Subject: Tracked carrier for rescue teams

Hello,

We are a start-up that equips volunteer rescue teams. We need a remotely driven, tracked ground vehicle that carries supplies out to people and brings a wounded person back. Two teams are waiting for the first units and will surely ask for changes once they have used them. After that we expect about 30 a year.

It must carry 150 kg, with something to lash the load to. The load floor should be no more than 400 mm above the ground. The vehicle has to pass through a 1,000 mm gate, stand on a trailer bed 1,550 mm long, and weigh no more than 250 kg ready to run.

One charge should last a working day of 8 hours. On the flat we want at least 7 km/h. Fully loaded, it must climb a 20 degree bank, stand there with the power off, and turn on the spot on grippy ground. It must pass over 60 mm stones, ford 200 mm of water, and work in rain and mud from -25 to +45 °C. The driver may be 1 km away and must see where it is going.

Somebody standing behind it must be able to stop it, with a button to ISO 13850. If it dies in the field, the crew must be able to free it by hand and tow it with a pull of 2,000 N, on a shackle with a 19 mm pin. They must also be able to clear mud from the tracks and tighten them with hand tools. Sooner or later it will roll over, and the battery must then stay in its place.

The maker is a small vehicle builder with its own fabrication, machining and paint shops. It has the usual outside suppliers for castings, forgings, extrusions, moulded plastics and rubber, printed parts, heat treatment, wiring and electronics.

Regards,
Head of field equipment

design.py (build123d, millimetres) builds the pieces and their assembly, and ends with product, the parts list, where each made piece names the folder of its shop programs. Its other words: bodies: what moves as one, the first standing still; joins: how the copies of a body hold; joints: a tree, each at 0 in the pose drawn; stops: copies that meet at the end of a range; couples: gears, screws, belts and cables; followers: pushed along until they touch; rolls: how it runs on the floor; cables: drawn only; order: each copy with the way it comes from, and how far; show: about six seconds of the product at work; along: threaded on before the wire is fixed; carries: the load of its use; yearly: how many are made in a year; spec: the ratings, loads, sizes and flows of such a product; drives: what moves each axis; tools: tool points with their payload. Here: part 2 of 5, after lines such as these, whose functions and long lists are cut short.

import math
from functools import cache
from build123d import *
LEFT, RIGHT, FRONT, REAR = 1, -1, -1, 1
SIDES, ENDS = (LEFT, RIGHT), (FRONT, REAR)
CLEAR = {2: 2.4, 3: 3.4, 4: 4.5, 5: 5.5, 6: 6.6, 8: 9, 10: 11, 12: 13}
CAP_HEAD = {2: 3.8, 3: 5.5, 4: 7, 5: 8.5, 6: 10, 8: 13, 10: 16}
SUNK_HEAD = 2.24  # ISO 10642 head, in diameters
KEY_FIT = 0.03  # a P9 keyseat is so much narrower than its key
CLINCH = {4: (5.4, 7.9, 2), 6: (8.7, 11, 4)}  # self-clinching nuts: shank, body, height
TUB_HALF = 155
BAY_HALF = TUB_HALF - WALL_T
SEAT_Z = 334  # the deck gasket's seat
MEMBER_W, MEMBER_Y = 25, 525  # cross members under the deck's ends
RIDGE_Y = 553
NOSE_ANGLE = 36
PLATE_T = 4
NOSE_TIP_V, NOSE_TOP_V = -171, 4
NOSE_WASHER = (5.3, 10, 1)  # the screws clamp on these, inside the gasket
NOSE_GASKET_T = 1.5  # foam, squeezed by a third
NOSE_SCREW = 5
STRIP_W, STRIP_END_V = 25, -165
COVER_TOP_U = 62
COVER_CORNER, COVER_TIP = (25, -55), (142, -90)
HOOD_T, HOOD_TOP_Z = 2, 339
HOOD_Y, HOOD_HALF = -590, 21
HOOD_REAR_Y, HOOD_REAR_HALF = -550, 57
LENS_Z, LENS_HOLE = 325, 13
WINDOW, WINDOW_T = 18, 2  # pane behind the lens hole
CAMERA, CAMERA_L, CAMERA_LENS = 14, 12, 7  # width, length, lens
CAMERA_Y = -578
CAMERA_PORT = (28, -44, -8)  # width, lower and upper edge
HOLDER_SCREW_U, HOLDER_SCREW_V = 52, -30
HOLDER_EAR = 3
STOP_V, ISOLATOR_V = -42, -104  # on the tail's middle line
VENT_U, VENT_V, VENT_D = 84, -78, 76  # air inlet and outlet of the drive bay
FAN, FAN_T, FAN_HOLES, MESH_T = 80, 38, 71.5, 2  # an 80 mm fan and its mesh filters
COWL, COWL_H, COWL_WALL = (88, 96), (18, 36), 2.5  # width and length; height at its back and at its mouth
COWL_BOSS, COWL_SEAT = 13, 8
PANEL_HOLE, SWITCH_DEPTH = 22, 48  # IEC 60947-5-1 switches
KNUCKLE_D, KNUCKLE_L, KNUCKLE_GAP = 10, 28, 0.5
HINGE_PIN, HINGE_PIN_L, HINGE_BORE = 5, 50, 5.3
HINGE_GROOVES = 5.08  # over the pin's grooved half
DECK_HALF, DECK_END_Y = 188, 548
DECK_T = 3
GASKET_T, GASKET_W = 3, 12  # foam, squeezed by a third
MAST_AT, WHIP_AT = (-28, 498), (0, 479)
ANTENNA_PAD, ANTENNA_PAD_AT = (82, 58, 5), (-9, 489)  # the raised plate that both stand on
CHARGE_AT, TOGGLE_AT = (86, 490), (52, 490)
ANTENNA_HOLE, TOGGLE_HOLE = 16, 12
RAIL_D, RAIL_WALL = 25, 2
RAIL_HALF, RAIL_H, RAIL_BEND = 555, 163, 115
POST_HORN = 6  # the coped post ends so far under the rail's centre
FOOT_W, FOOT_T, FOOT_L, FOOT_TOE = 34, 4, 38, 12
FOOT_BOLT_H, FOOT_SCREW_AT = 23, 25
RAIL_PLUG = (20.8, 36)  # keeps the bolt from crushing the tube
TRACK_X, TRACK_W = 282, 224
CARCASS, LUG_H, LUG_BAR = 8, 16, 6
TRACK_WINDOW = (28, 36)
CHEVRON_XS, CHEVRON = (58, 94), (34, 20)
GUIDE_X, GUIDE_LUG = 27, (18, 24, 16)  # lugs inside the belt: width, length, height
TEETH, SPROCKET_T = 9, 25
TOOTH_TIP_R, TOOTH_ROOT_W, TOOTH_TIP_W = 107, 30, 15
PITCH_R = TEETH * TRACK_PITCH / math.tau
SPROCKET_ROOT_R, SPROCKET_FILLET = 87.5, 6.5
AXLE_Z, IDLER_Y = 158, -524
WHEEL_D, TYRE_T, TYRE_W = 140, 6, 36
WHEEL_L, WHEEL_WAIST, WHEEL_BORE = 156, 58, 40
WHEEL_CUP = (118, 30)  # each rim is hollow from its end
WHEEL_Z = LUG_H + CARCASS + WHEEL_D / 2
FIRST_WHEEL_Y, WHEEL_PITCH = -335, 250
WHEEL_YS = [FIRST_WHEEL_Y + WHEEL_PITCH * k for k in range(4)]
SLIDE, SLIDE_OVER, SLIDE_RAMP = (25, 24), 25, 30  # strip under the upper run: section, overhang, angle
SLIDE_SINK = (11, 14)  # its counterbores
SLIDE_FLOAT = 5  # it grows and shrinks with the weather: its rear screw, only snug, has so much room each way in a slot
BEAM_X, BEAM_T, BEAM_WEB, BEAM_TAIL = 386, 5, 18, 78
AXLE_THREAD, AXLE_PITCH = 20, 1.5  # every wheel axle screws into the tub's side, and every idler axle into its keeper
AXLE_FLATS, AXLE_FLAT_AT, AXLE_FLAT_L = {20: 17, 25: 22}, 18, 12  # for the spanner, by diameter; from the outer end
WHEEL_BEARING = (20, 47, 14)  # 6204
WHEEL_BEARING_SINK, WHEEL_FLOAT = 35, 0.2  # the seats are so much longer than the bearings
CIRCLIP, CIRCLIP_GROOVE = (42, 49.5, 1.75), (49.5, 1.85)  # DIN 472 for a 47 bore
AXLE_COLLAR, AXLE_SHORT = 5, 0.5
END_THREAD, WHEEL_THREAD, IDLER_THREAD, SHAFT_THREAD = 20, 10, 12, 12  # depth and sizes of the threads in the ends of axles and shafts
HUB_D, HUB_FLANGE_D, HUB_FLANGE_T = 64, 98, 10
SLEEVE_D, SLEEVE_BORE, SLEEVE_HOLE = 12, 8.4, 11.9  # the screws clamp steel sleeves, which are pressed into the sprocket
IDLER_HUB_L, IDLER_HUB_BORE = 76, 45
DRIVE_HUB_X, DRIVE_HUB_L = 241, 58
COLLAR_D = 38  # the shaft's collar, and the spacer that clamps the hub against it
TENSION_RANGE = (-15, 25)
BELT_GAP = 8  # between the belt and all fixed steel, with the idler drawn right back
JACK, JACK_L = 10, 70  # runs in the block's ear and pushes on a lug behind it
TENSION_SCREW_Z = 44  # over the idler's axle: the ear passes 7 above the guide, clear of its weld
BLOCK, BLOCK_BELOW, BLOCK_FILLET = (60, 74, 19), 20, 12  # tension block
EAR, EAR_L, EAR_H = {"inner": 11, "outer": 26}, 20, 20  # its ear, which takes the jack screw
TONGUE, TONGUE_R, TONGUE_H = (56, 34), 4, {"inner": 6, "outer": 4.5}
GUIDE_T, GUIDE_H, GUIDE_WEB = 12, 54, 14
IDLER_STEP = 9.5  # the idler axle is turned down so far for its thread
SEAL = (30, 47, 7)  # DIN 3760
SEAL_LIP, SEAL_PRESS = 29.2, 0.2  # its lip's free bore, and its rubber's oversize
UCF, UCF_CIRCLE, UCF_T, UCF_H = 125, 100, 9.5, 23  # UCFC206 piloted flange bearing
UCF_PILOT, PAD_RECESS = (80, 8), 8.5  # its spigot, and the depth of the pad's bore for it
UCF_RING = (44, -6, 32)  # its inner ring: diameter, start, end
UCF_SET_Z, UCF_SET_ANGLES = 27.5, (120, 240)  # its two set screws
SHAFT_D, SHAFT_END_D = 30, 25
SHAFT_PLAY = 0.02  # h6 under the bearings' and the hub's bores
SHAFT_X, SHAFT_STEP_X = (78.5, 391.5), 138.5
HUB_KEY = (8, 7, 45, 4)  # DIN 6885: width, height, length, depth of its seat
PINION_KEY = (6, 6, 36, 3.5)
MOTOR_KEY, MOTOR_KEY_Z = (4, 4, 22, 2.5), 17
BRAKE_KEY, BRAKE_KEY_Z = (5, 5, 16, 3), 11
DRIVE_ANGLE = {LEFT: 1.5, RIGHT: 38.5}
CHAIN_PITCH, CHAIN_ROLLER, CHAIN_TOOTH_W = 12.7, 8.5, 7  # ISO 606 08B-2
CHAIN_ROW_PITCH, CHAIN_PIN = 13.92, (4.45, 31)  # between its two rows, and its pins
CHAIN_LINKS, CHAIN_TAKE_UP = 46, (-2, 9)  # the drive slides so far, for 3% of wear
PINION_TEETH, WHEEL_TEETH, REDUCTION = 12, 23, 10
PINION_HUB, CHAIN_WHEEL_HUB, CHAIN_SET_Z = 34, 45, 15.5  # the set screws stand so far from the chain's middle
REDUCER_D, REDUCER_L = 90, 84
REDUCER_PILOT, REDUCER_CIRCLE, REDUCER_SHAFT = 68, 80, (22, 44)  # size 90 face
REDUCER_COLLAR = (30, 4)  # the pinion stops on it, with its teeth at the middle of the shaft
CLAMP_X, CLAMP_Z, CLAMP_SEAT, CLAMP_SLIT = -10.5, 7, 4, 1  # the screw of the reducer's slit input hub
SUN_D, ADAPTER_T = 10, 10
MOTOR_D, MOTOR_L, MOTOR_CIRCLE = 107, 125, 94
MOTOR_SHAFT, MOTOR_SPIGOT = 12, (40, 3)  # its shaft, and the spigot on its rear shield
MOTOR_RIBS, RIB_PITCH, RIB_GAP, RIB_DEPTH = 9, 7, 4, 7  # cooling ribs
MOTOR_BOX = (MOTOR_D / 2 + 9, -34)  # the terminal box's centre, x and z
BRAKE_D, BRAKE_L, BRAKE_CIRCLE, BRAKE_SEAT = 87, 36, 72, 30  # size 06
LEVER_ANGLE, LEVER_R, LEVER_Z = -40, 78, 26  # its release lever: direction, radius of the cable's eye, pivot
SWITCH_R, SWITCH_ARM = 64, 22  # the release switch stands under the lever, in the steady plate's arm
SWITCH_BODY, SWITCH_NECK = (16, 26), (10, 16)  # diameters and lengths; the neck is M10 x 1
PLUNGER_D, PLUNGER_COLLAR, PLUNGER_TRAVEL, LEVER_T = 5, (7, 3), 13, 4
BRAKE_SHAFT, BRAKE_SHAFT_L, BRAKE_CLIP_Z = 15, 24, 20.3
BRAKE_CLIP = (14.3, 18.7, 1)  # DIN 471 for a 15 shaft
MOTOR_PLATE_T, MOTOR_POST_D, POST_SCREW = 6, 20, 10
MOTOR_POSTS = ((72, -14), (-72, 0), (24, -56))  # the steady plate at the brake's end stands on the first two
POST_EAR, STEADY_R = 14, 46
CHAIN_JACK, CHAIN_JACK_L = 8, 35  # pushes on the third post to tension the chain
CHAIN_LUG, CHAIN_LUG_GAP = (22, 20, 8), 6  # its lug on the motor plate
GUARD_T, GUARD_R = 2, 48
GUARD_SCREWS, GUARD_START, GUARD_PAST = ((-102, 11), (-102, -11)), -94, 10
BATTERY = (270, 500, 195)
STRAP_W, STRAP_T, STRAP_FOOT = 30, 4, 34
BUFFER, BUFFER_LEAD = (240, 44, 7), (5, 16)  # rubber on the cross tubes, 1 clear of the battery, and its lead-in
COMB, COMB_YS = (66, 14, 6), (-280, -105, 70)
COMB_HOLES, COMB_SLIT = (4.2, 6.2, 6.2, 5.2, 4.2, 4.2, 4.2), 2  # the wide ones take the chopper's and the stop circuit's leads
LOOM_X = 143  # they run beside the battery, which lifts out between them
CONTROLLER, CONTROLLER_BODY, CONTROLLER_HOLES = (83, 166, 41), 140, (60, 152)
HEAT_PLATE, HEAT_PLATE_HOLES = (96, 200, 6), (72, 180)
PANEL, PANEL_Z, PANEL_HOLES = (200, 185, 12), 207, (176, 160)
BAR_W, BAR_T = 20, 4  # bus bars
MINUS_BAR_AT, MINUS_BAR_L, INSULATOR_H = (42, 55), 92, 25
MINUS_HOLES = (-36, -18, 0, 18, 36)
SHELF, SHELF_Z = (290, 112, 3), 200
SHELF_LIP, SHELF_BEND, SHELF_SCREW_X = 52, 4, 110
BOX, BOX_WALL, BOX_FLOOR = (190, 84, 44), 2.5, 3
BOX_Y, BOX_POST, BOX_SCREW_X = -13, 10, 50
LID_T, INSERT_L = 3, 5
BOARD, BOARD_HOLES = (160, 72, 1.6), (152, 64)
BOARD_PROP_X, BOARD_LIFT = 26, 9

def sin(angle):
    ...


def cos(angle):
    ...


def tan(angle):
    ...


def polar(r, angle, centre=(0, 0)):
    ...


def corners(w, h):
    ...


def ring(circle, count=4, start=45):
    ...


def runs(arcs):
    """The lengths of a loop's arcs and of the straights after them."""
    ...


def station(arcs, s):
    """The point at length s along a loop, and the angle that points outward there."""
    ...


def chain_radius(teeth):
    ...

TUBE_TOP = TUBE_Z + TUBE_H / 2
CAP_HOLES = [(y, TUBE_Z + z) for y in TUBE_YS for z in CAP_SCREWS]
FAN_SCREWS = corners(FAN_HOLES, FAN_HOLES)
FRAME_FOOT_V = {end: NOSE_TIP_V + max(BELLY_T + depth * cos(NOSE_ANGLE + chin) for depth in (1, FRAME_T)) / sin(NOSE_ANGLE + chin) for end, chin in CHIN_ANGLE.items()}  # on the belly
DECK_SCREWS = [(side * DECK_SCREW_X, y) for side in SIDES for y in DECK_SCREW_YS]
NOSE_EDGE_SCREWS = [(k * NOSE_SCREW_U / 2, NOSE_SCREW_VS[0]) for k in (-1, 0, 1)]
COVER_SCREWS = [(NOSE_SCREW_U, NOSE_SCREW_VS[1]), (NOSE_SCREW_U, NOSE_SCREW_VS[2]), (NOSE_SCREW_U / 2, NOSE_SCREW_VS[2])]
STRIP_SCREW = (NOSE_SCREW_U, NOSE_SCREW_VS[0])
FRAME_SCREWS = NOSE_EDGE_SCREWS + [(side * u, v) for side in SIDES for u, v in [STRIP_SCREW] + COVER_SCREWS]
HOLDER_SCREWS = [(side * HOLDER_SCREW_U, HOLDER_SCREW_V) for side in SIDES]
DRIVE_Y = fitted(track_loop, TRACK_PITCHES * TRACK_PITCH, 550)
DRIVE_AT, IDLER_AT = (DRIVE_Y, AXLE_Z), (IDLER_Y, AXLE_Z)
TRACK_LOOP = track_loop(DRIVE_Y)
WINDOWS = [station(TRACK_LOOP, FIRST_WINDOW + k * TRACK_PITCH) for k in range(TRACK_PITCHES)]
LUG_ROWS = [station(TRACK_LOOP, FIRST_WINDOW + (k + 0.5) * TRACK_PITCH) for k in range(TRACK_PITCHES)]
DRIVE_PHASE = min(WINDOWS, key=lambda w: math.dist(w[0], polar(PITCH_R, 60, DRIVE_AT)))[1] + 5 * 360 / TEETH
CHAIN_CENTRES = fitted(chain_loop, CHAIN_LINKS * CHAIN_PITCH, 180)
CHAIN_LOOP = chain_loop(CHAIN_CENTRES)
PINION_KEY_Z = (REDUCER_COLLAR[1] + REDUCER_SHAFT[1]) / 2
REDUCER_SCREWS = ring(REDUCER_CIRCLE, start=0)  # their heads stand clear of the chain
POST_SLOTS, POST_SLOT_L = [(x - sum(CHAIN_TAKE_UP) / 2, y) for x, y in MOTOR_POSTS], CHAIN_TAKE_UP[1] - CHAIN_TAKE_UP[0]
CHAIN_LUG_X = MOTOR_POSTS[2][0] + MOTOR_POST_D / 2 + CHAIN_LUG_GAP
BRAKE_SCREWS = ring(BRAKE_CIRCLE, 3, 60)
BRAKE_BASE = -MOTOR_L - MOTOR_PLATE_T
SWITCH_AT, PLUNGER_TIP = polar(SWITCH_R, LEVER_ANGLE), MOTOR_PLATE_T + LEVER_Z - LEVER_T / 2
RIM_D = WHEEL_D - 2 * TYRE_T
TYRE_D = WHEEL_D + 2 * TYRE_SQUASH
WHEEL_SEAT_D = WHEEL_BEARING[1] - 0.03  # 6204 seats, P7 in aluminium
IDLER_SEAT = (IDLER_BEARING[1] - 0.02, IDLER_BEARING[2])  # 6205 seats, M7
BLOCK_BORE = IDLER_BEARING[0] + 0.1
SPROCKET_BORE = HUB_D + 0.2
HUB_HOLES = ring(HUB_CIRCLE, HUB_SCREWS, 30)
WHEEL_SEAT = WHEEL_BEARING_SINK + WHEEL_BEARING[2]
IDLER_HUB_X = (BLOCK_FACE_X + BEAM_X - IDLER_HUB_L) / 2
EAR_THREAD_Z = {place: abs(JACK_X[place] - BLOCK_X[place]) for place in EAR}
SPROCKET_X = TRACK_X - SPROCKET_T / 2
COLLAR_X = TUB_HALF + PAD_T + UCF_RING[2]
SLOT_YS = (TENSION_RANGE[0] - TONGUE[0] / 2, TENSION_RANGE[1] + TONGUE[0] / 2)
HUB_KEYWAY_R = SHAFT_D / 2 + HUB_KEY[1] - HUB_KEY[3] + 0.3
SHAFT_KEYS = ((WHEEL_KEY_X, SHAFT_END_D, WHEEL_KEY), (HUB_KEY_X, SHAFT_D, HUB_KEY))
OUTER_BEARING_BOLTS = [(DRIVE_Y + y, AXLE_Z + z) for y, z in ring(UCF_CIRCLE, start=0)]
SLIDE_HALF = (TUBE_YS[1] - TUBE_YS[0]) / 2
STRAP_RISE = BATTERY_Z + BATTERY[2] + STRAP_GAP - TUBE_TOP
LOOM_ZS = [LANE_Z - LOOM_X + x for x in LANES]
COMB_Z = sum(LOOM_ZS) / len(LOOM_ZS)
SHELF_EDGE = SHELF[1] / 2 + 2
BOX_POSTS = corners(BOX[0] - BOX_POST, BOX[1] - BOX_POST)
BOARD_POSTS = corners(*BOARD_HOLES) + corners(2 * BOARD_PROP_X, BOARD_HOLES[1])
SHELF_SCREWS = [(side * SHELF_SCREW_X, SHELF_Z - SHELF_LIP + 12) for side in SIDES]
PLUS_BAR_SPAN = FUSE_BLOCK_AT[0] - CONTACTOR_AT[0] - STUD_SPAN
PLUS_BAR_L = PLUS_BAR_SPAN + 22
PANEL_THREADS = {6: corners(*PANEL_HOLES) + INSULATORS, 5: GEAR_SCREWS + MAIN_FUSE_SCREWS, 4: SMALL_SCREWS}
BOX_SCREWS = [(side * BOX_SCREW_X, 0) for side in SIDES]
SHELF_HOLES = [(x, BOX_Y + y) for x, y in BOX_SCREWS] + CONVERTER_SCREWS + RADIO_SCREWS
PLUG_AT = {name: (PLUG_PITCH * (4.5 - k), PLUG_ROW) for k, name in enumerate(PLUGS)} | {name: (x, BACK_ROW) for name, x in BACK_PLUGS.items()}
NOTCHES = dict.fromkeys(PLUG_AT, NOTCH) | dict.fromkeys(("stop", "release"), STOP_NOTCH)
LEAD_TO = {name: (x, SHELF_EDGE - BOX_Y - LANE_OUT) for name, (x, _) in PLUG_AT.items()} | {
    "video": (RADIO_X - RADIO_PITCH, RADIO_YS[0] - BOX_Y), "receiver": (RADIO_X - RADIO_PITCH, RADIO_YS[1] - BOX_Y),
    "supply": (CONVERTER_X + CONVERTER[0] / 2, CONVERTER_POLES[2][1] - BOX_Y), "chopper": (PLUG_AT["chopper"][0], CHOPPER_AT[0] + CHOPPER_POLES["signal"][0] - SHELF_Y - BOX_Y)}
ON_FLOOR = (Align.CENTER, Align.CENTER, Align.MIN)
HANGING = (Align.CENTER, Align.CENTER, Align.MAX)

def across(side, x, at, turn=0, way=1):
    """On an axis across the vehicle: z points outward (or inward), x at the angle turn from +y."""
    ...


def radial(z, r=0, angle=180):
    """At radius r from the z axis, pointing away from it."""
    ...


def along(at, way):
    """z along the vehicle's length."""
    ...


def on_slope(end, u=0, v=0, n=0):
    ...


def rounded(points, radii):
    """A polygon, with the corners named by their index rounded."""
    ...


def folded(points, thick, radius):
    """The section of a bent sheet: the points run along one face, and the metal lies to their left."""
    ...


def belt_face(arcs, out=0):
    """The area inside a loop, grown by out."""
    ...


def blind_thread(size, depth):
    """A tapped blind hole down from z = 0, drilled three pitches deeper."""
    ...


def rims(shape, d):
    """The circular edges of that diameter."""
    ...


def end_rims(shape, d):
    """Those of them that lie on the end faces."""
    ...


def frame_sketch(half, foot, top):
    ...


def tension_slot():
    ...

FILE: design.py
def make_hinge_pin():
    with BuildPart() as pin:
        add(make_pin(HINGE_PIN, HINGE_PIN_L))
        Cylinder(HINGE_GROOVES / 2, HINGE_PIN_L / 2 - 1, align=ON_FLOOR)
    return pin.part


def make_knuckle(bore):
    with BuildPart() as knuckle:
        Cylinder(KNUCKLE_D / 2, KNUCKLE_L, align=ON_FLOOR)
        Hole(bore / 2)
        chamfer(rims(knuckle, KNUCKLE_D), 0.5)
    return knuckle.part


def make_rail():
    with BuildPart() as rail:
        with BuildLine(Plane.YZ) as centre:
            FilletPolyline((-RAIL_HALF, 0), (-RAIL_HALF, RAIL_H), (RAIL_HALF, RAIL_H), (RAIL_HALF, 0), radius=RAIL_BEND)
        with BuildSketch(Plane((0, -RAIL_HALF, 0))):
            Circle(RAIL_D / 2)
            Circle(RAIL_D / 2 - RAIL_WALL, mode=Mode.SUBTRACT)
        sweep(path=centre.line)
        with Locations(along((0, 0, FOOT_BOLT_H), 1)):
            Hole(CLEAR[8] / 2)
    return rail.part


def make_rail_post():
    with BuildPart() as post:
        Cylinder(RAIL_D / 2, RAIL_H - POST_HORN, align=ON_FLOOR)
        Hole(RAIL_D / 2 - RAIL_WALL)
        with Locations(along((0, 0, RAIL_H), 1)):
            Hole(RAIL_D / 2)
        with Locations(along((0, 0, FOOT_BOLT_H), 1)):
            Hole(CLEAR[8] / 2)
    return post.part


def make_rail_plug():
    d, length = RAIL_PLUG
    with BuildPart() as plug:
        Cylinder(d / 2, length, align=ON_FLOOR)
        chamfer(plug.edges().filter_by(GeomType.CIRCLE), 1)
        with Locations(along((0, 0, FOOT_BOLT_H), 1)):
            Hole(CLEAR[8] / 2)
    return plug.part


BRACKET_LINE = [(0, FOOT_BOLT_H), (0, 0), (FOOT_L, 0)]


def make_rail_bracket():
    with BuildPart() as bracket:
        extrude(Plane.YZ * folded(BRACKET_LINE, FOOT_T, FOOT_T), amount=FOOT_W / 2, both=True)
        fillet(bracket.edges().filter_by(Axis.Z).group_by(Axis.Y)[-1], FOOT_TOE)
        with BuildSketch(Plane.XZ):
            with BuildLine():
                Line((-FOOT_W / 2, FOOT_BOLT_H), (FOOT_W / 2, FOOT_BOLT_H))
                CenterArc((0, FOOT_BOLT_H), FOOT_W / 2, 0, 180)
            make_face()
        extrude(amount=-FOOT_T)
        with Locations(along((0, 0, FOOT_BOLT_H), 1), Pos(0, FOOT_SCREW_AT, 0)):
            Hole(CLEAR[8] / 2)
    return bracket.part


# Deck, nose and tail


def make_deck():
    with BuildPart() as deck:
        with BuildSketch():
            RectangleRounded(2 * DECK_HALF, 2 * DECK_END_Y, 5)
        extrude(amount=DECK_T)
        with Locations(*DECK_SCREWS):
            Hole(CLEAR[10] / 2)
        with Locations(MAST_AT, WHIP_AT, CHARGE_AT):
            Hole(ANTENNA_HOLE / 2 + 0.15)
        with Locations(TOGGLE_AT):
            Hole(TOGGLE_HOLE / 2 + 0.15)
    return deck.part


def make_antenna_pad():
    with BuildPart() as pad:
        with BuildSketch():
            RectangleRounded(*ANTENNA_PAD[:2], 6)
        extrude(amount=ANTENNA_PAD[2])
        with Locations(*[(x - ANTENNA_PAD_AT[0], y - ANTENNA_PAD_AT[1]) for x, y in (MAST_AT, WHIP_AT)]):
            Hole(ANTENNA_HOLE / 2 + 0.15)
    return pad.part


def make_deck_gasket():
    with BuildPart() as gasket:
        with BuildSketch():
            RectangleRounded(TUB_HALF + BAY_HALF + GASKET_W, 2 * MEMBER_Y + GASKET_W, 5)
            RectangleRounded(TUB_HALF + BAY_HALF - GASKET_W, 2 * MEMBER_Y - GASKET_W, 2, mode=Mode.SUBTRACT)
        extrude(amount=GASKET_T)
    return gasket.part


def make_nose_gasket():
    with BuildPart() as gasket:
        extrude(frame_sketch(TUB_HALF, FRAME_FOOT_V[FRONT], NOSE_TOP_V), amount=NOSE_GASKET_T)
        with Locations(*FRAME_SCREWS):
            Hole(NOSE_WASHER[1] / 2)
    return gasket.part


def end_plate_sketch():
    with BuildSketch() as sketch:
        with Locations((0, (NOSE_TIP_V + NOSE_TOP_V) / 2)):
            RectangleRounded(2 * TUB_HALF, NOSE_TOP_V - NOSE_TIP_V, 2)
    return sketch.sketch


SUNK = dict(radius=CLEAR[NOSE_SCREW] / 2, counter_sink_radius=SUNK_HEAD * NOSE_SCREW / 2, counter_sink_angle=90)


def make_nose_plate():
    width, low, high = CAMERA_PORT
    with BuildPart() as plate:
        with BuildSketch():
            add(end_plate_sketch())
            with Locations((0, (low + high) / 2)):
                RectangleRounded(width, high - low, 2, mode=Mode.SUBTRACT)
        extrude(amount=PLATE_T)
        with Locations(*[(*at, PLATE_T) for at in NOSE_EDGE_SCREWS]):
            CounterSinkHole(**SUNK)
        with Locations(*FRAME_SCREWS[len(NOSE_EDGE_SCREWS):]):
            Hole(CLEAR[NOSE_SCREW] / 2)
        with Locations(*HOLDER_SCREWS):
            Hole(4 / 2)
    return plate.part


def make_tail_plate():
    with BuildPart() as plate:
        extrude(end_plate_sketch(), amount=PLATE_T)
        with Locations(*[(*at, PLATE_T) for at in FRAME_SCREWS]):
            CounterSinkHole(**SUNK)
        with Locations((0, STOP_V), (0, ISOLATOR_V)):
            Hole(PANEL_HOLE / 2 + 0.15)  # IEC 60947-5-1 panel hole
        with Locations(*[(side * VENT_U, VENT_V) for side in SIDES]):
            Hole(VENT_D / 2)
            with Locations(*FAN_SCREWS):
                Hole(CLEAR[4] / 2)
    return plate.part


def make_air_cowl():
    """Bedded in sealant on the tail plate, it keeps rain out of a vent; its mouth looks down the slope"""
    (width, length), (low, high) = COWL, COWL_H
    back = FAN / 2 + 2 * COWL_WALL
    mouth = back - length
    with BuildPart() as cowl:
        with BuildSketch(Plane.YZ):
            Polygon((mouth, 0), (back, 0), (back, low), (mouth, high), align=None)
        extrude(amount=width / 2, both=True)
        with BuildSketch():
            with Locations((0, back - COWL_WALL)):
                Rectangle(width - 2 * COWL_WALL, length, align=(Align.CENTER, Align.MAX))
            with Locations(*FAN_SCREWS):
                Circle(COWL_BOSS / 2, mode=Mode.SUBTRACT)
        room = extrude(amount=high, mode=Mode.PRIVATE)
        add(split(room, Plane((0, mouth, high - COWL_WALL), z_dir=(0, high - low, length)), Keep.BOTTOM, mode=Mode.PRIVATE), mode=Mode.SUBTRACT)
        with Locations(*[(*at, high) for at in FAN_SCREWS]):
            CounterBoreHole(CLEAR[4] / 2, CAP_HEAD[4] / 2 + 0.5, high - COWL_SEAT)
    return cowl.part


def make_nose_strip(side):
    inner, under = TUB_HALF - STRIP_W, NOSE_TOP_V - STRIP_W
    outline = [(TUB_HALF, NOSE_TOP_V), (COVER_TOP_U, NOSE_TOP_V), (COVER_TOP_U, under), (inner, under), (inner, STRIP_END_V), (TUB_HALF, STRIP_END_V)]
    with BuildPart() as strip:
        extrude(rounded([(side * u, v) for u, v in outline], dict.fromkeys(range(6), 2)), amount=PLATE_T)
        with Locations((side * STRIP_SCREW[0], STRIP_SCREW[1], PLATE_T)):
            CounterSinkHole(**SUNK)
        with Locations(*[(side * u, v) for u, v in COVER_SCREWS]):
            Hole(CLEAR[NOSE_SCREW] / 2)
    return strip.part


def make_nose_cover(side):
    outline = [(TUB_HALF, NOSE_TOP_V), (COVER_TOP_U, NOSE_TOP_V), COVER_CORNER, COVER_TIP, (TUB_HALF, COVER_TIP[1])]
    with BuildPart() as cover:
        extrude(rounded([(side * u, v) for u, v in outline], dict.fromkeys(range(5), 2)), amount=PLATE_T)
        with Locations(*[(side * u, v, PLATE_T) for u, v in COVER_SCREWS]):
            CounterSinkHole(**SUNK)
    return cover.part


def nose_plate_z(y):
    return SEAT_Z + (y + RIDGE_Y) * tan(NOSE_ANGLE) - PLATE_T / cos(NOSE_ANGLE)


HOOD_FRONT_H = HOOD_TOP_Z - nose_plate_z(HOOD_Y + HOOD_T)
HOOD_FLARE_Y = 3 * HOOD_T
HOOD_LINE = [(HOOD_FLARE_Y, 0), (0, 0), (0, -HOOD_FRONT_H)]
HOOD_PLAN = [(HOOD_HALF, HOOD_FLARE_Y), (HOOD_REAR_HALF, HOOD_REAR_Y - HOOD_Y)]
HOOD_FLARE = math.degrees(math.atan2(HOOD_PLAN[1][1] - HOOD_FLARE_Y, HOOD_REAR_HALF - HOOD_HALF))


def make_camera_hood():
    with BuildPart() as hood:
        extrude(Plane.YZ * folded(HOOD_LINE, HOOD_T, HOOD_T), amount=HOOD_HALF, both=True)
        with BuildSketch():
            Polygon(*HOOD_PLAN, *[(-x, y) for x, y in HOOD_PLAN[::-1]], align=None)
        extrude(amount=-HOOD_T)
        with Locations(along((0, 0, LENS_Z - HOOD_TOP_Z), 1)):
            Hole(LENS_HOLE / 2)
    return hood.part


def make_camera_cheek():
    """Drawn along the hood's flare, down from under its roof; its foot clears the slope with its inner face."""
    start, length = (HOOD_T - HOOD_FLARE_Y) / sin(HOOD_FLARE) + 1, math.dist(*HOOD_PLAN) - 2
    feet = [(s, nose_plate_z(HOOD_Y + HOOD_FLARE_Y + s * sin(HOOD_FLARE) + HOOD_T * cos(HOOD_FLARE)) - HOOD_TOP_Z + HOOD_T) for s in (start, length)]
    with BuildPart() as cheek:
        with BuildSketch():
            Polygon((start, -HOOD_T), *feet, (length, 0), (0, 0), align=None)
        extrude(amount=HOOD_T)
    return cheek.part


def make_hood_back():
    """Closes the hood between its roof, its cheeks and the nose plate"""
    half = HOOD_REAR_HALF - HOOD_T / tan(HOOD_FLARE) - HOOD_T / sin(HOOD_FLARE)
    with BuildPart() as back:
        Box(2 * half, HOOD_TOP_Z - HOOD_T - nose_plate_z(HOOD_REAR_Y), HOOD_T, align=(Align.CENTER, Align.MAX, Align.MIN))
    return back.part


def make_camera_window():
    with BuildPart() as window:
        with BuildSketch():
            RectangleRounded(WINDOW + 4, WINDOW, 2)
        extrude(amount=WINDOW_T)
    return window.part


CAMERA_PLACE = along((0, CAMERA_Y, LENS_Z), -1)
CAMERA_ON_NOSE = on_slope(FRONT, n=-2 * PLATE_T).inverse() * CAMERA_PLACE


def make_camera_holder():
    pivot = (CAMERA_ON_NOSE * Pos(0, 0, -CAMERA_L / 2)).position
    with BuildPart() as holder:
        with BuildSketch():
            with Locations((0, HOLDER_SCREW_V)):
                SlotCenterToCenter(2 * HOLDER_SCREW_U, 18)
        extrude(amount=-4)
        for side in SIDES:
            with BuildSketch(Plane.YZ.offset(side * CAMERA / 2)):
                Polygon((HOLDER_SCREW_V - 6, 0), (HOLDER_SCREW_V + 9, 0), (pivot.Y + 4, pivot.Z - 2), (pivot.Y + 4, pivot.Z + 4), (pivot.Y - 4, pivot.Z + 4), align=None)
            extrude(amount=side * HOLDER_EAR)
        with Locations(across(LEFT, 0, (pivot.Y, pivot.Z))):
            Hole(CLEAR[2] / 2)
        with Locations(*HOLDER_SCREWS):
            Hole(CLEAR[4] / 2)
        with Locations((0, HOLDER_SCREW_V + 9, 0)):
            Box(CAMERA - 2, 14, 8, mode=Mode.SUBTRACT)  # way for the camera's lead
    return holder.part


# Running gear
def on_belt(point, angle, out=0):
    return Plane((0, *polar(out, angle, point)), (-1, 0, 0), (0, cos(angle), sin(angle))).location


def make_track():
    """A bought snowmobile belt: chevron lugs on each cross rod, and a steel clip between the windows."""
    width, length = CHEVRON
    with BuildPart() as row:
        with BuildSketch(Plane.YZ):
            Polygon((-13, -2), (13, -2), (13, 0), (6, 4), (-6, 4), (-13, 0), align=None)
        extrude(amount=TRACK_W / 2, both=True)
        with BuildSketch(Plane.XY.offset(-1)):
            with Locations(*[(side * x, 0) for side in SIDES for x in CHEVRON_XS]):
                Polygon((-width / 2, -length / 2), (-width / 2 + LUG_BAR, -length / 2), (0, length / 2 - 1.3 * LUG_BAR), (width / 2 - LUG_BAR, -length / 2), (width / 2, -length / 2), (1, length / 2), (-1, length / 2), align=None)
            for side in SIDES:
                Polygon(*[(side * x, y) for x, y in ((17, length / 2), (17 + LUG_BAR, length / 2), (28 + LUG_BAR, -length / 2), (28, -length / 2))], align=None)
        extrude(amount=LUG_H + 1)
        with Locations((0, -9, -1), (0, 9, -1)):
            Box(TRACK_WINDOW[0] - 4, 9, 10, align=ON_FLOOR)  # the clip's folded ends
    with BuildPart() as guides:
        for side in SIDES:
            with BuildSketch(Plane.YZ.offset(side * GUIDE_X)):
                Polygon((-GUIDE_LUG[1] / 2, 2), (-4, -GUIDE_LUG[2]), (4, -GUIDE_LUG[2]), (GUIDE_LUG[1] / 2, 2), align=None)
            extrude(amount=GUIDE_LUG[0] / 2, both=True)
    with BuildPart() as track:
        with BuildSketch(Plane.YZ):
            add(belt_face(TRACK_LOOP, CARCASS / 2))
            add(belt_face(TRACK_LOOP, -CARCASS / 2), mode=Mode.SUBTRACT)
        extrude(amount=TRACK_W / 2, both=True)
        with Locations(*[on_belt(*window) for window in WINDOWS]):
            Box(*TRACK_WINDOW, 2 * CARCASS, mode=Mode.SUBTRACT)
        with Locations(*[on_belt(*place, CARCASS / 2) for place in LUG_ROWS]):
            add(row.part)
        with Locations(*[on_belt(*place, -CARCASS / 2) for place in LUG_ROWS]):
            add(guides.part)
    return track.part


def sprocket_sketch():
    root = math.sqrt(SPROCKET_ROOT_R**2 - TOOTH_ROOT_W**2 / 4)
    with BuildSketch() as sketch:
        Circle(SPROCKET_ROOT_R)
        with PolarLocations(0, TEETH):
            Polygon((root, -TOOTH_ROOT_W / 2), (TOOTH_TIP_R, -TOOTH_TIP_W / 2), (TOOTH_TIP_R, TOOTH_TIP_W / 2), (root, TOOTH_ROOT_W / 2), align=None)
        fillet(sketch.vertices().filter_by(lambda v: math.hypot(v.X, v.Y) > TOOTH_TIP_R - 1), 4)
        fillet(sketch.vertices().filter_by(lambda v: abs(math.hypot(v.X, v.Y) - SPROCKET_ROOT_R) < 0.01), SPROCKET_FILLET)
    return sketch.sketch


def make_sprocket():
    with BuildPart() as sprocket:
        extrude(sprocket_sketch(), amount=SPROCKET_T)
        Hole(SPROCKET_BORE / 2)
        chamfer(rims(sprocket, SPROCKET_BORE).sort_by(Axis.Z)[0], 1)
        with Locations(*HUB_HOLES):
            Hole(SLEEVE_HOLE / 2)
    return sprocket.part


def make_sprocket_sleeve():
    with BuildPart() as sleeve:
        Cylinder(SLEEVE_D / 2, SPROCKET_T, align=ON_FLOOR)
        chamfer(sleeve.edges().filter_by(GeomType.CIRCLE), 0.3)
        Hole(SLEEVE_BORE / 2)
    return sleeve.part


def make_idler_hub():
    outer, width = IDLER_SEAT
    with BuildPart() as hub:
        Cylinder(HUB_D / 2, IDLER_HUB_L, align=ON_FLOOR)
        with Locations((0, 0, SPROCKET_X - IDLER_HUB_X)):
            Cylinder(HUB_FLANGE_D / 2, HUB_FLANGE_T, align=HANGING)
        Hole(IDLER_HUB_BORE / 2)
        with Locations((0, 0, width / 2), (0, 0, IDLER_HUB_L - width / 2)):
            Cylinder(outer / 2, width, mode=Mode.SUBTRACT)
        chamfer(end_rims(hub, HUB_D) + end_rims(hub, outer), 0.5)
        with Locations(*HUB_HOLES):
            Hole(8 / 2)
    return hub.part


def make_drive_hub():
    width = HUB_KEY[0]
    with BuildPart() as hub:
        Cylinder(HUB_D / 2, DRIVE_HUB_L, align=ON_FLOOR)
        with Locations((0, 0, SPROCKET_X - DRIVE_HUB_X)):
            Cylinder(HUB_FLANGE_D / 2, HUB_FLANGE_T, align=HANGING)
        Hole(SHAFT_D / 2)
        chamfer(end_rims(hub, HUB_D) + end_rims(hub, SHAFT_D), 0.5)
        Box(HUB_KEYWAY_R, width, DRIVE_HUB_L, align=(Align.MIN, Align.CENTER, Align.MIN), mode=Mode.SUBTRACT)  # DIN 6885 keyway
        with Locations(*HUB_HOLES):
            Hole(8 / 2)
    return hub.part


def make_drive_shaft():
    with BuildPart() as shaft:
        Cylinder((SHAFT_END_D - SHAFT_PLAY) / 2, SHAFT_STEP_X - SHAFT_X[0], align=ON_FLOOR)
        with Locations((0, 0, SHAFT_STEP_X - SHAFT_X[0])):
            Cylinder((SHAFT_D - SHAFT_PLAY) / 2, SHAFT_X[1] - SHAFT_STEP_X, align=ON_FLOOR)
        chamfer(end_rims(shaft, SHAFT_END_D - SHAFT_PLAY) + rims(shaft, SHAFT_D - SHAFT_PLAY), 1)
        with Locations((0, 0, COLLAR_X - SHAFT_X[0])):
            Cylinder(COLLAR_D / 2, DRIVE_HUB_X - COLLAR_X, align=ON_FLOOR)
        with Locations((0, 0, SHAFT_X[1] - SHAFT_X[0])):
            add(blind_thread(SHAFT_THREAD, END_THREAD), mode=Mode.SUBTRACT)
        for x, d, (width, _, length, depth) in SHAFT_KEYS:
            with BuildSketch(Plane((d / 2 - depth, 0, x - SHAFT_X[0]), (0, 0, 1), (1, 0, 0))):
                SlotOverall(length, width - KEY_FIT)  # DIN 6885 keyseat
            extrude(amount=depth, mode=Mode.SUBTRACT)
    return shaft.part


def make_axle(d, length, stubs, thread):
    """A fixed axle: a fine thread on its inner end, a collar between the bearings, flats for a spanner, and a thread in its outer end."""
    step = IDLER_STEP * (d > AXLE_THREAD)
    with BuildPart() as axle:
        Cylinder((AXLE_THREAD - SHAFT_PLAY) / 2, length, align=ON_FLOOR)
        with Locations((0, 0, step)):
            Cylinder((d - SHAFT_PLAY) / 2, length - step, align=ON_FLOOR)
        chamfer(end_rims(axle, AXLE_THREAD - SHAFT_PLAY) + rims(axle, d - SHAFT_PLAY), 1)
        with Locations((0, 0, stubs[0])):
            Cylinder((d + AXLE_COLLAR) / 2, length - sum(stubs), align=ON_FLOOR)
        with Locations(*[radial(length - AXLE_FLAT_AT, AXLE_FLATS[d] / 2, angle) for angle in (0, 180)]):
            Box(AXLE_FLAT_L, d, d, align=ON_FLOOR, mode=Mode.SUBTRACT)
        with Locations((0, 0, length)):
            add(blind_thread(thread, END_THREAD), mode=Mode.SUBTRACT)
    return axle.part


def make_spacer(bore, length, outer=0):
    with BuildPart() as spacer:
        Cylinder((outer or bore + AXLE_COLLAR + 1) / 2, length, align=ON_FLOOR)
        Hole(bore / 2 + 0.1)
        chamfer(spacer.edges().filter_by(GeomType.CIRCLE), 0.3)
    return spacer.part


def make_road_wheel():
    with BuildPart() as wheel:
        Cylinder(WHEEL_WAIST / 2, WHEEL_L, align=ON_FLOOR)
        with Locations((0, 0, TYRE_W / 2), (0, 0, WHEEL_L - TYRE_W / 2)):
            Cylinder(RIM_D / 2, TYRE_W)
        Hole(WHEEL_BORE / 2)
        with Locations(Rot(180, 0, 0), Pos(0, 0, WHEEL_L)):
            Hole(WHEEL_CUP[0] / 2, WHEEL_CUP[1])
            Hole(WHEEL_SEAT_D / 2, WHEEL_SEAT + WHEEL_FLOAT)
        mouths = rims(wheel, WHEEL_SEAT_D).sort_by(Axis.Z)
        chamfer(end_rims(wheel, RIM_D) + [mouths[0], mouths[-1]], 1)
        with Locations((0, 0, WHEEL_BEARING_SINK), Pos(0, 0, WHEEL_L - WHEEL_BEARING_SINK) * Rot(180, 0, 0)):
            Cylinder(CIRCLIP_GROOVE[0] / 2, CIRCLIP_GROOVE[1], align=HANGING, mode=Mode.SUBTRACT)
    return wheel.part


def make_tyre():
    with BuildPart() as tyre:
        Cylinder(TYRE_D / 2, TYRE_W)
        Hole(RIM_D / 2)
        fillet(rims(tyre, TYRE_D), 3)
    return tyre.part


def tongue_sketch():
    with BuildSketch() as sketch:
        RectangleRounded(*TONGUE, TONGUE_R)
    return sketch.sketch


def make_tension_block(place):
    """Its tongue runs in the slot of the guide or the beam; its ear reaches over the guide, or through the beam."""
    with BuildPart() as block:
        half = [(BLOCK[0] / 2, -BLOCK_BELOW), (BLOCK[0] / 2, BLOCK_BELOW), (EAR_L / 2, BLOCK_BELOW), (EAR_L / 2, BLOCK[1] - BLOCK_BELOW)]
        extrude(rounded(half + [(-x, y) for x, y in half[::-1]], {2: BLOCK_FILLET, 5: BLOCK_FILLET}), amount=BLOCK[2] / 2, both=True)
        with BuildSketch(Plane.XY.offset(BLOCK[2] / 2)):
            add(tongue_sketch())
        extrude(amount=TONGUE_H[place])
        chamfer(block.edges().group_by(Axis.Z)[-1], 0.5)
        with Locations((0, TENSION_SCREW_Z, BLOCK[2] / 2)):
            Box(EAR_L, EAR_H, EAR[place], align=ON_FLOOR)
        Hole(BLOCK_BORE / 2)
        chamfer(rims(block, BLOCK_BORE).sort_by(Axis.Z)[0], 0.5)
        with Locations(Pos(0, TENSION_SCREW_Z, EAR_THREAD_Z[place]) * Rot(0, 90, 0)):
            Hole(JACK / 2)
    return block.part


def wrap_room():
    """What the belt's wrap needs ahead of the idler's axle."""
    with BuildSketch() as room:
        Rectangle(2 * PITCH_R, 4 * PITCH_R, align=(Align.MAX, Align.CENTER))
        Circle(PITCH_R - CARCASS / 2 - BELT_GAP, mode=Mode.SUBTRACT)
    return room.sketch

def make_track_beam():
    top, bottom = TUBE_TOP + 3, WHEEL_Z + 8
    nose, tail = IDLER_Y + SLOT_YS[0] - GUIDE_WEB, DRIVE_Y + BEAM_TAIL
    outline = [(nose, AXLE_Z - GUIDE_H / 2), (IDLER_Y + 40, bottom), (DRIVE_Y - 40, bottom), (DRIVE_Y, AXLE_Z - BEAM_TAIL), (tail, AXLE_Z), (DRIVE_Y, AXLE_Z + BEAM_TAIL), (DRIVE_Y - 20, top), (nose, top)]
    with BuildPart() as beam:
        with BuildSketch():
            add(rounded(outline, {1: 20, 3: 16, 4: 16, 5: 16}))
            with Locations((IDLER_Y + TENSION_RANGE[1], AXLE_Z)):
                add(wrap_room(), mode=Mode.SUBTRACT)  # the nose stays inside the belt with the idler drawn right back
            with Locations(*[(y, WHEEL_Z + 5) for y in WHEEL_YS]):
                SlotCenterToCenter(10, 2 * BEAM_WEB, rotation=90)
            with Locations(*[((a + b) / 2, (top + bottom) / 2) for a, b in zip(WHEEL_YS, WHEEL_YS[1:])]):
                SlotOverall(WHEEL_PITCH - 2 * BEAM_WEB, top - bottom - 2.5 * BEAM_WEB, mode=Mode.SUBTRACT)
            with Locations(IDLER_AT):
                add(tension_slot(), mode=Mode.SUBTRACT)
            with Locations((IDLER_Y + sum(TENSION_RANGE) / 2, AXLE_Z + TENSION_SCREW_Z)):
                RectangleRounded(TENSION_RANGE[1] - TENSION_RANGE[0] + EAR_L + 2, EAR_H + 1.6, 2, mode=Mode.SUBTRACT)  # way for the block's ear
        extrude(amount=BEAM_T)
        with Locations(*[(y, WHEEL_Z) for y in WHEEL_YS]):
            Hole(WHEEL_BEARING[0] / 2 + 0.15)
        with Locations(*CAP_HOLES, *OUTER_BEARING_BOLTS):
            Hole(CLEAR[10] / 2)
        with Locations(DRIVE_AT):
            Hole(UCF_PILOT[0] / 2 + 0.15)
    return beam.part


def make_tapped_post(d, length, thread):
    with BuildPart() as post:
        Cylinder(d / 2, length, align=ON_FLOOR)
        chamfer(post.edges().filter_by(GeomType.CIRCLE), 0.5)
        Hole(thread / 2)
    return post.part


def make_slide_strip():
    width, height = SLIDE
    foot, top = SLIDE_HALF + SLIDE_OVER, SLIDE_HALF + SLIDE_OVER - height * tan(SLIDE_RAMP)
    with BuildPart() as strip:
        with BuildSketch(Plane.YZ):
            Polygon((-foot, 0), (foot + SLIDE_FLOAT, 0), (top + SLIDE_FLOAT, height), (-top, height), align=None)
        extrude(amount=width / 2, both=True)
        with Locations((0, -SLIDE_HALF, height)):
            CounterBoreHole(CLEAR[6] / 2, SLIDE_SINK[0] / 2, SLIDE_SINK[1])
        for slot, depth in (SLIDE_SINK, (CLEAR[6], height)):
            with BuildSketch(Plane.XY.offset(height)):
                SlotCenterPoint((0, SLIDE_HALF), (0, SLIDE_HALF + SLIDE_FLOAT), slot)
            extrude(amount=-depth, mode=Mode.SUBTRACT)
    return strip.part


# Drive mounts
def make_motor_plate():
    """It slides on its posts, along the chain, in three slots."""
    (front_x, front_y), _, (low_x, low_y) = MOTOR_POSTS
    front, rear, lug, side = front_x + POST_EAR, GUARD_SCREWS[0][0] - 9, CHAIN_LUG_X + CHAIN_LUG[2] + 8, low_y - POST_EAR
    outline = [(front, front_y - 12), (front, front_y + 12), (24, 52), (-30, 52), (rear, 20), (rear, -20), (-30, -46), (low_x - POST_EAR, side), (lug, side), (lug, -36)]
    with BuildPart() as plate:
        with BuildSketch():
            add(rounded(outline, dict.fromkeys(range(len(outline)), 8)))
            with Locations(*POST_SLOTS):
                SlotCenterToCenter(POST_SLOT_L, CLEAR[POST_SCREW], mode=Mode.SUBTRACT)
        extrude(amount=MOTOR_PLATE_T)
        Hole(REDUCER_PILOT / 2)  # the size 90 reducer's pilot, H7
        chamfer(rims(plate, REDUCER_PILOT).sort_by(Axis.Z)[0], 0.3)
        with Locations(*REDUCER_SCREWS):
            Hole(CLEAR[6] / 2)
        with Locations(*GUARD_SCREWS):
            Hole(5 / 2)
    return plate.part


def make_chain_lug():
    with BuildPart() as lug:
        with BuildSketch():
            RectangleRounded(*CHAIN_LUG[:2], 1)
        extrude(amount=CHAIN_LUG[2])
        Hole(CHAIN_JACK / 2)
    return lug.part


def make_steady_plate():
    """Between motor and brake: it holds the drive's far end to the other wall, and its arm takes the release switch and the sheath of the release cable."""
    eye, slots = polar(LEVER_R, LEVER_ANGLE), POST_SLOTS[:2]
    with BuildPart() as plate:
        with BuildSketch():
            Circle(STEADY_R)
            for (x, y), inner in zip(MOTOR_POSTS, (0, CHAIN_TAKE_UP[1] + CHAIN_TAKE_UP[0])):
                SlotCenterPoint(((x - inner) / 2, y), (x - inner, y), 2 * POST_EAR)
            SlotCenterPoint(polar(LEVER_R / 2, LEVER_ANGLE), eye, SWITCH_ARM)
            with Locations(*slots):
                SlotCenterToCenter(POST_SLOT_L, CLEAR[POST_SCREW], mode=Mode.SUBTRACT)
        extrude(amount=MOTOR_PLATE_T)
        Hole(MOTOR_SPIGOT[0] / 2 + 0.15)
        with Locations(*BRAKE_SCREWS):
            Hole(CLEAR[4] / 2)
        with Locations(eye):
            Hole(CLEAR[6] / 2)
        with Locations(SWITCH_AT):
            Hole(SWITCH_NECK[0] / 2)
    return plate.part


def make_chain_guard():
    """Its fork lies round the chain wheel's hub."""
    end = -CHAIN_CENTRES - GUARD_PAST
    with BuildPart() as guard:
        with BuildSketch():
            add(rounded([(GUARD_START, -38), (GUARD_START, 38), (end, GUARD_R), (end, -GUARD_R)], dict.fromkeys(range(4), 5)))
            SlotCenterPoint((end, 0), (-CHAIN_CENTRES, 0), CHAIN_WHEEL_HUB + 12, mode=Mode.SUBTRACT)
        extrude(amount=GUARD_T)
        with Locations(*GUARD_SCREWS):
            Hole(CLEAR[5] / 2)
    return guard.part


# Battery and electrics
STRAP_LINE = [(k * (BATTERY[1] / 2 + 3 + y), z) for k, y, z in ((-1, STRAP_FOOT, 0), (-1, 0, 0), (-1, 0, STRAP_RISE), (1, 0, STRAP_RISE), (1, 0, 0), (1, STRAP_FOOT, 0))]


def make_battery_strap():
    with BuildPart() as strap:
        extrude(Plane.YZ * folded(STRAP_LINE, STRAP_T, STRAP_T), amount=STRAP_W / 2, both=True)
        with Locations((0, -SLIDE_HALF), (0, SLIDE_HALF)):
            Hole(CLEAR[8] / 2)
    return strap.part


def make_cable_comb():
    """A rubber strip on the tub's wall; each lead is pressed into its keyhole."""
    length, height, thick = COMB
    lanes = [(z - COMB_Z, BAY_HALF - LOOM_X) for z in LOOM_ZS]
    with BuildPart() as comb:
        with BuildSketch():
            Rectangle(length, height, align=(Align.CENTER, Align.MIN))
            for at, hole in zip(lanes, COMB_HOLES):
                with Locations(at):
                    Circle(hole / 2, mode=Mode.SUBTRACT)
                    Rectangle(COMB_SLIT, height, align=(Align.CENTER, Align.MIN), mode=Mode.SUBTRACT)
        extrude(amount=thick)
    return comb.part


BUFFER_SECTION = [(0, -BUFFER[1] / 2), (BUFFER[2], -BUFFER[1] / 2), (BUFFER[2], BUFFER[1] / 2 - BUFFER_LEAD[1]), (BUFFER[2] - BUFFER_LEAD[0], BUFFER[1] / 2), (0, BUFFER[1] / 2)]


def make_battery_buffer():
    with BuildPart() as buffer:
        with BuildSketch(Plane.YZ):
            Polygon(*BUFFER_SECTION, align=None)
        extrude(amount=BUFFER[0] / 2, both=True)
    return buffer.part


def make_pad(width, length, thick):
    with BuildPart() as pad:
        with BuildSketch():
            RectangleRounded(width, length, 5)
        extrude(amount=thick)
    return pad.part


def make_heat_plate():
    with BuildPart() as plate:
        with BuildSketch():
            RectangleRounded(*HEAT_PLATE[:2], 5)
        extrude(amount=HEAT_PLATE[2])
        with Locations(*corners(*HEAT_PLATE_HOLES), *corners(*CONTROLLER_HOLES)):
            Hole(5 / 2)
    return plate.part


def make_power_panel():
    with BuildPart() as panel:
        with BuildSketch():
            RectangleRounded(*PANEL[:2], 6)
        extrude(amount=PANEL[2])
        for size, holes in PANEL_THREADS.items():
            with Locations(*[(-x, z) for x, z in holes]):
                Hole(size / 2)
    return panel.part


def make_plus_bar():
    with BuildPart() as bar:
        Box(PLUS_BAR_L, BAR_W, BAR_T, align=ON_FLOOR)
        with GridLocations(PLUS_BAR_SPAN, 0, 2, 1):
            Hole(CLEAR[8] / 2)
    return bar.part


def make_minus_bar():
    with BuildPart() as bar:
        Box(MINUS_BAR_L, BAR_W, BAR_T, align=ON_FLOOR)
        with Locations(*[(x, 0) for x in MINUS_HOLES]):
            Hole(CLEAR[6] / 2)
    return bar.part


SHELF_LINE = [(SHELF_EDGE, -SHELF_LIP), (SHELF_EDGE, 0), (-SHELF[1] / 2, 0)]


def make_shelf():
    with BuildPart() as shelf:
        extrude(Plane.YZ * folded(SHELF_LINE, SHELF[2], SHELF_BEND), amount=SHELF[0] / 2, both=True)
        with Locations(*SHELF_HOLES):
            Hole(CLINCH[4][0] / 2)
        with Locations(*[along((x, 0, z - SHELF_Z), 1) for x, z in SHELF_SCREWS]):
            Hole(CLINCH[6][0] / 2)
    return shelf.part


def make_box():
    length, width, height = BOX
    with BuildPart() as box:
        with BuildSketch():
            RectangleRounded(length, width, BOX_POST / 2)
        extrude(amount=height)
        with BuildSketch(Plane.XY.offset(BOX_FLOOR)):
            RectangleRounded(length - 2 * BOX_WALL, width - 2 * BOX_WALL, 3)
            with Locations(*BOX_POSTS):
                Rectangle(BOX_POST, BOX_POST, mode=Mode.SUBTRACT)
        extrude(amount=height, mode=Mode.SUBTRACT)
        for name, at in PLUG_AT.items():
            with BuildSketch(Plane.XY.offset(height)):
                SlotCenterPoint((Vector(at) + Vector(LEAD_TO[name])) / 2, at, NOTCHES[name])
            extrude(amount=-NOTCHES[name], mode=Mode.SUBTRACT)
        with Locations(*BOARD_POSTS):
            Cylinder(4.5, BOARD_LIFT, align=ON_FLOOR)
        with Locations(*[(*at, BOARD_LIFT) for at in BOARD_POSTS], *[(*at, height) for at in BOX_POSTS]):
            Cylinder(2, INSERT_L + 2, align=HANGING, mode=Mode.SUBTRACT)  # for M3 heat-set inserts
        with Locations(*BOX_SCREWS):
            Hole(CLEAR[4] / 2)
    return box.part


def make_box_lid():
    with BuildPart() as lid:
        with BuildSketch():
            RectangleRounded(*BOX[:2], BOX_POST / 2)
        extrude(amount=LID_T)
        with Locations(*BOX_POSTS):
            Hole(CLEAR[3] / 2)
    return lid.part


def make_control_board():
    with BuildPart() as board:
        Box(*BOARD, align=ON_FLOOR)
        with Locations(*BOARD_POSTS):
            Hole(3.2 / 2)
    return board.part


# Bought units
def make_flange_bearing():
    pilot_d, pilot_l = UCF_PILOT
    with BuildPart() as housing:
        Cylinder(UCF / 2, UCF_T, align=ON_FLOOR)
        Cone(40, 37, UCF_H, align=ON_FLOOR)
        Cylinder((pilot_d - SHAFT_PLAY) / 2, pilot_l, align=HANGING)
        chamfer(housing.edges().sort_by(Axis.Z)[0], 1)
        Hole(UCF_RING[0] / 2 + 0.05)
        Cylinder(31, pilot_l, align=HANGING, mode=Mode.SUBTRACT)
        with Locations(*ring(UCF_CIRCLE)):
            Hole(12 / 2)
    return housing.part


def make_flange_bearing_ring():
    outer, start, end = UCF_RING
    with BuildPart() as inner:
        add(make_ring(SHAFT_D, outer, end - start, start))
        with Locations(*[radial(UCF_SET_Z, angle=angle) for angle in UCF_SET_ANGLES]):
            Cylinder(6 / 2, outer, align=ON_FLOOR, mode=Mode.SUBTRACT)
    return inner.part


def make_ring(bore, outer, width, start=0):
    """A washer, a seal or one ring of a bearing."""
    with BuildPart() as part:
        with Locations((0, 0, start)):
            Cylinder(outer / 2, width, align=ON_FLOOR)
            Cylinder(bore / 2, width, align=ON_FLOOR, mode=Mode.SUBTRACT)
    return part.part


def make_shaft_seal():
    bore, outer, width = SEAL
    with BuildPart() as seal:
        add(make_ring(bore + 2, outer + SEAL_PRESS, width))
        add(make_ring(SEAL_LIP, bore + 4, 1.5, width / 2))
    return seal.part


def make_circlip(bore, outer, thick):
    with BuildPart() as clip:
        add(make_ring(bore, outer, thick))
        Box(outer, outer / 4, thick, align=(Align.MIN, Align.CENTER, Align.MIN), mode=Mode.SUBTRACT)
    return clip.part


def make_bearing_ring(bearing, inner):
    bore, outer, width = bearing
    return make_ring(bore, bore + 8.6, width) if inner else make_ring(bore + 8.7, outer, width)


def make_key(key, less=0):
    """A parallel key, or with less its seat."""
    width, height, length, _ = key
    with BuildPart() as part:
        with BuildSketch(Plane((0, 0, 0), (0, 0, 1), (1, 0, 0))):
            SlotOverall(length, width - less)
        extrude(amount=height)
    return part.part


def make_chain_wheel(teeth, bore, hub_d, ends, key, set_z):
    """An ISO 606 08B-2 sprocket with its hub, bored and keyed; its two rows of teeth lie about z = 0."""
    r, seat = chain_radius(teeth), CHAIN_ROLLER / 2 + 0.15
    with BuildPart() as wheel:
        with BuildSketch(*[Plane.XY.offset(row * CHAIN_ROW_PITCH / 2) for row in SIDES]):
            Circle(r + 3.5)
            with PolarLocations(r, teeth):
                Circle(seat, mode=Mode.SUBTRACT)
                Polygon((-1, -seat + 0.2), (5, -seat - 3), (5, seat + 3), (-1, seat - 0.2), align=None, mode=Mode.SUBTRACT)
        extrude(amount=CHAIN_TOOTH_W / 2, both=True)
        with Locations((0, 0, ends[0])):
            Cylinder(hub_d / 2, ends[1] - ends[0], align=ON_FLOOR)
            Box(bore / 2 + key[1] - key[3] + 0.3, key[0], ends[1] - ends[0], align=(Align.MIN, Align.CENTER, Align.MIN), mode=Mode.SUBTRACT)
        Hole(bore / 2)
        with Locations(radial(set_z)):
            Cylinder(6 / 2, hub_d / 2, align=ON_FLOOR, mode=Mode.SUBTRACT)
    return wheel.part


def rollers(side):
    """The chain's rollers, one of them in the chain wheel's gap at its key."""
    on_wheel = sum(runs(CHAIN_LOOP)[0]) + chain_radius(WHEEL_TEETH) * math.radians((side * (DRIVE_PHASE - 180 + DRIVE_ANGLE[side]) - CHAIN_LOOP[1][2]) % (360 / WHEEL_TEETH))
    return [station(CHAIN_LOOP, on_wheel + k * CHAIN_PITCH) for k in range(CHAIN_LINKS)]


def pinion_turn(side):
    return max(rollers(side), key=lambda roller: roller[0][0])[1] - 3 * 360 / PINION_TEETH


def make_chain(side):
    pins, row = [at for at, _ in rollers(side)], CHAIN_ROW_PITCH / 2
    inner, outer = [row * k + z for k in SIDES for z in (-4.75, 4.75)], [-row - 6.45, 0, row + 6.45]  # the middles of its plates
    with BuildPart() as chain:
        with Locations(*pins):
            Cylinder(CHAIN_ROLLER / 2, 2 * CHAIN_ROW_PITCH)
            Cylinder(CHAIN_PIN[0] / 2, CHAIN_PIN[1])
        for first, zs in enumerate((inner, outer)):
            with BuildSketch(*[Plane.XY.offset(z - 0.75) for z in zs]):
                for a, b in zip(pins[first::2], (pins[1:] + pins[:1])[first::2]):
                    SlotCenterPoint(((a[0] + b[0]) / 2, (a[1] + b[1]) / 2), b, 11.5)
            extrude(amount=1.5)
    return chain.part


CLAMP_PLACE = along((CLAMP_X, CLAMP_SEAT, ADAPTER_T + CLAMP_Z - REDUCER_L), 1)


def make_reducer():
    with BuildPart() as reducer:
        Cylinder(REDUCER_D / 2, REDUCER_L, align=HANGING)
        Cylinder(REDUCER_PILOT / 2 - 0.01, 3, align=ON_FLOOR)
        with Locations((0, 0, -REDUCER_L)):
            Cylinder(MOTOR_D / 2, ADAPTER_T, align=ON_FLOOR)
            Cylinder(30, 2.5, align=ON_FLOOR, mode=Mode.SUBTRACT)  # takes the motor's pilot
            Cylinder(19, 40, align=ON_FLOOR, mode=Mode.SUBTRACT)
        Hole(REDUCER_COLLAR[0] / 2 + 0.05)
        with Locations((0, 0, -32)):
            Cylinder(24, 22, mode=Mode.SUBTRACT)
        with Locations(*REDUCER_SCREWS):
            Cylinder(6 / 2, 12, align=HANGING, mode=Mode.SUBTRACT)
        with Locations(*ring(MOTOR_CIRCLE)):
            CounterBoreHole(CLEAR[5] / 2, CAP_HEAD[5] / 2 + 1, REDUCER_L - ADAPTER_T)  # flutes for the motor's screws and their key
        with Locations(CLAMP_PLACE):
            Cylinder(5, REDUCER_D, align=ON_FLOOR, mode=Mode.SUBTRACT)  # way to the input's clamp screw
    return reducer.part


def make_reducer_output():
    d, length = REDUCER_SHAFT
    with BuildPart() as output:
        Cylinder(d / 2, length, align=ON_FLOOR)
        chamfer(output.edges().sort_by(Axis.Z)[-1], 1)
        with Locations((0, 0, REDUCER_COLLAR[1])):
            Cylinder(REDUCER_COLLAR[0] / 2, REDUCER_COLLAR[1] + 22, align=HANGING)
        with Locations((0, 0, -32)):
            Cylinder(23.5, 21.9)  # the planet carrier
            Cylinder(SUN_D / 2 + 0.1, 11, align=HANGING, mode=Mode.SUBTRACT)
        with Locations((d / 2 - PINION_KEY[3], 0, PINION_KEY_Z)):
            add(make_key(PINION_KEY, KEY_FIT), mode=Mode.SUBTRACT)
    return output.part


def make_reducer_input():
    """The sun on a slit clamp hub with a keyway."""
    with BuildPart() as sun:
        with Locations((0, 0, -REDUCER_L + 4)):
            Cylinder(16, 35.95, align=ON_FLOOR)
            Cylinder(SUN_D / 2, 47.9, align=ON_FLOOR)
            Cylinder(MOTOR_SHAFT / 2, 27, align=ON_FLOOR, mode=Mode.SUBTRACT)
            Box(MOTOR_SHAFT / 2 + MOTOR_KEY[1] - MOTOR_KEY[3] + 0.3, MOTOR_KEY[0], 27, align=(Align.MIN, Align.CENTER, Align.MIN), mode=Mode.SUBTRACT)
            Box(17, CLAMP_SLIT, 27, align=(Align.MAX, Align.CENTER, Align.MIN), mode=Mode.SUBTRACT)
        with Locations(CLAMP_PLACE):
            Hole(5 / 2)
            Hole(CLEAR[5] / 2, CLAMP_SEAT)
            Cylinder(CAP_HEAD[5] / 2 + 0.3, 16, align=ON_FLOOR, mode=Mode.SUBTRACT)
    return sun.part


def make_motor():
    with BuildPart() as motor:
        Cylinder(MOTOR_D / 2, MOTOR_L, align=HANGING)
        Cylinder(29.98, 2, align=ON_FLOOR)
        with Locations((0, 0, -MOTOR_L)):
            Cylinder(MOTOR_SPIGOT[0] / 2, MOTOR_SPIGOT[1], align=HANGING)
        with Locations(*[(0, 0, 12 - MOTOR_L + k * RIB_PITCH) for k in range(MOTOR_RIBS)]):
            add(make_ring(MOTOR_D - 2 * RIB_DEPTH, MOTOR_D + 2, RIB_GAP), mode=Mode.SUBTRACT)
        with Locations((MOTOR_BOX[0] - 3, 0, MOTOR_BOX[1])):
            Box(22, 30, 36)
        with Locations((0, 0, -MOTOR_L / 2)):
            Cylinder(27.5, MOTOR_L - 40, mode=Mode.SUBTRACT)
        Hole(17 / 2 + 0.05)
        with Locations(*ring(MOTOR_CIRCLE)):
            Cylinder(5 / 2, 12, align=HANGING, mode=Mode.SUBTRACT)
        with Locations(*[(*at, -MOTOR_L) for at in BRAKE_SCREWS]):
            Cylinder(4 / 2, 12, align=ON_FLOOR, mode=Mode.SUBTRACT)
    return motor.part


def make_motor_rotor():
    with BuildPart() as rotor:
        Cylinder(MOTOR_SHAFT / 2, 30, align=ON_FLOOR)
        Cylinder(17 / 2, MOTOR_L, align=HANGING)
        Cylinder(BRAKE_SHAFT / 2, BRAKE_SHAFT_L - BRAKE_BASE, align=HANGING)
        add(make_ring(*BRAKE_CLIP[:2], BRAKE_CLIP[2] + 0.1, BRAKE_BASE - BRAKE_CLIP_Z - BRAKE_CLIP[2] - 0.1), mode=Mode.SUBTRACT)
        with Locations((0, 0, -MOTOR_L / 2)):
            Cylinder(27, MOTOR_L - 40.1)
        with Locations((MOTOR_SHAFT / 2 - MOTOR_KEY[3], 0, MOTOR_KEY_Z)):
            add(make_key(MOTOR_KEY, KEY_FIT), mode=Mode.SUBTRACT)
        with Locations((BRAKE_SHAFT / 2 - BRAKE_KEY[3], 0, BRAKE_BASE - BRAKE_KEY_Z)):
            add(make_key(BRAKE_KEY, KEY_FIT), mode=Mode.SUBTRACT)
    return rotor.part


LEVER_PIVOT = Rot(0, 0, -LEVER_ANGLE) * Pos(0, 0, LEVER_Z)
BRAKE_SOCKET = radial(12, BRAKE_D / 2 - 2, -10)


def make_brake():
    with BuildPart() as brake:
        Cylinder(BRAKE_D / 2, BRAKE_L, align=ON_FLOOR)
        with Locations((0, 0, 2)):
            Cylinder(30.5, 8, align=ON_FLOOR, mode=Mode.SUBTRACT)  # the disc's room, over the friction plate
        with Locations(LEVER_PIVOT * Rot(90, 0, 0)):
            Cylinder(2.5, BRAKE_D + 12)  # the lever's pins
        Hole(14)
        with Locations(BRAKE_SOCKET):
            Box(10, 14, 12, align=ON_FLOOR)  # coil socket
        with Locations(*[(*at, BRAKE_L) for at in BRAKE_SCREWS]):
            CounterBoreHole(CLEAR[4] / 2, 4, BRAKE_L - BRAKE_SEAT)
    return brake.part


def make_brake_lever():
    """The brake's own release yoke, about its pivot."""
    inner = BRAKE_D / 2 + 2
    with BuildPart() as lever:
        add(make_ring(2 * inner, 2 * inner + 6, 10, -5))
        with Locations((-6, 0, 0)):
            Box(BRAKE_D, 2 * BRAKE_D, 10, align=(Align.MAX, Align.CENTER, Align.CENTER), mode=Mode.SUBTRACT)
        with Locations((inner + 1, 0, 0)):
            Box(LEVER_R - inner + 5, 12, LEVER_T, align=(Align.MIN, Align.CENTER, Align.CENTER))
        with Locations(Rot(90, 0, 0)):
            Hole(2.55)
        with Locations((LEVER_R, 0, 0)):
            Hole(1.5)
    return lever.part
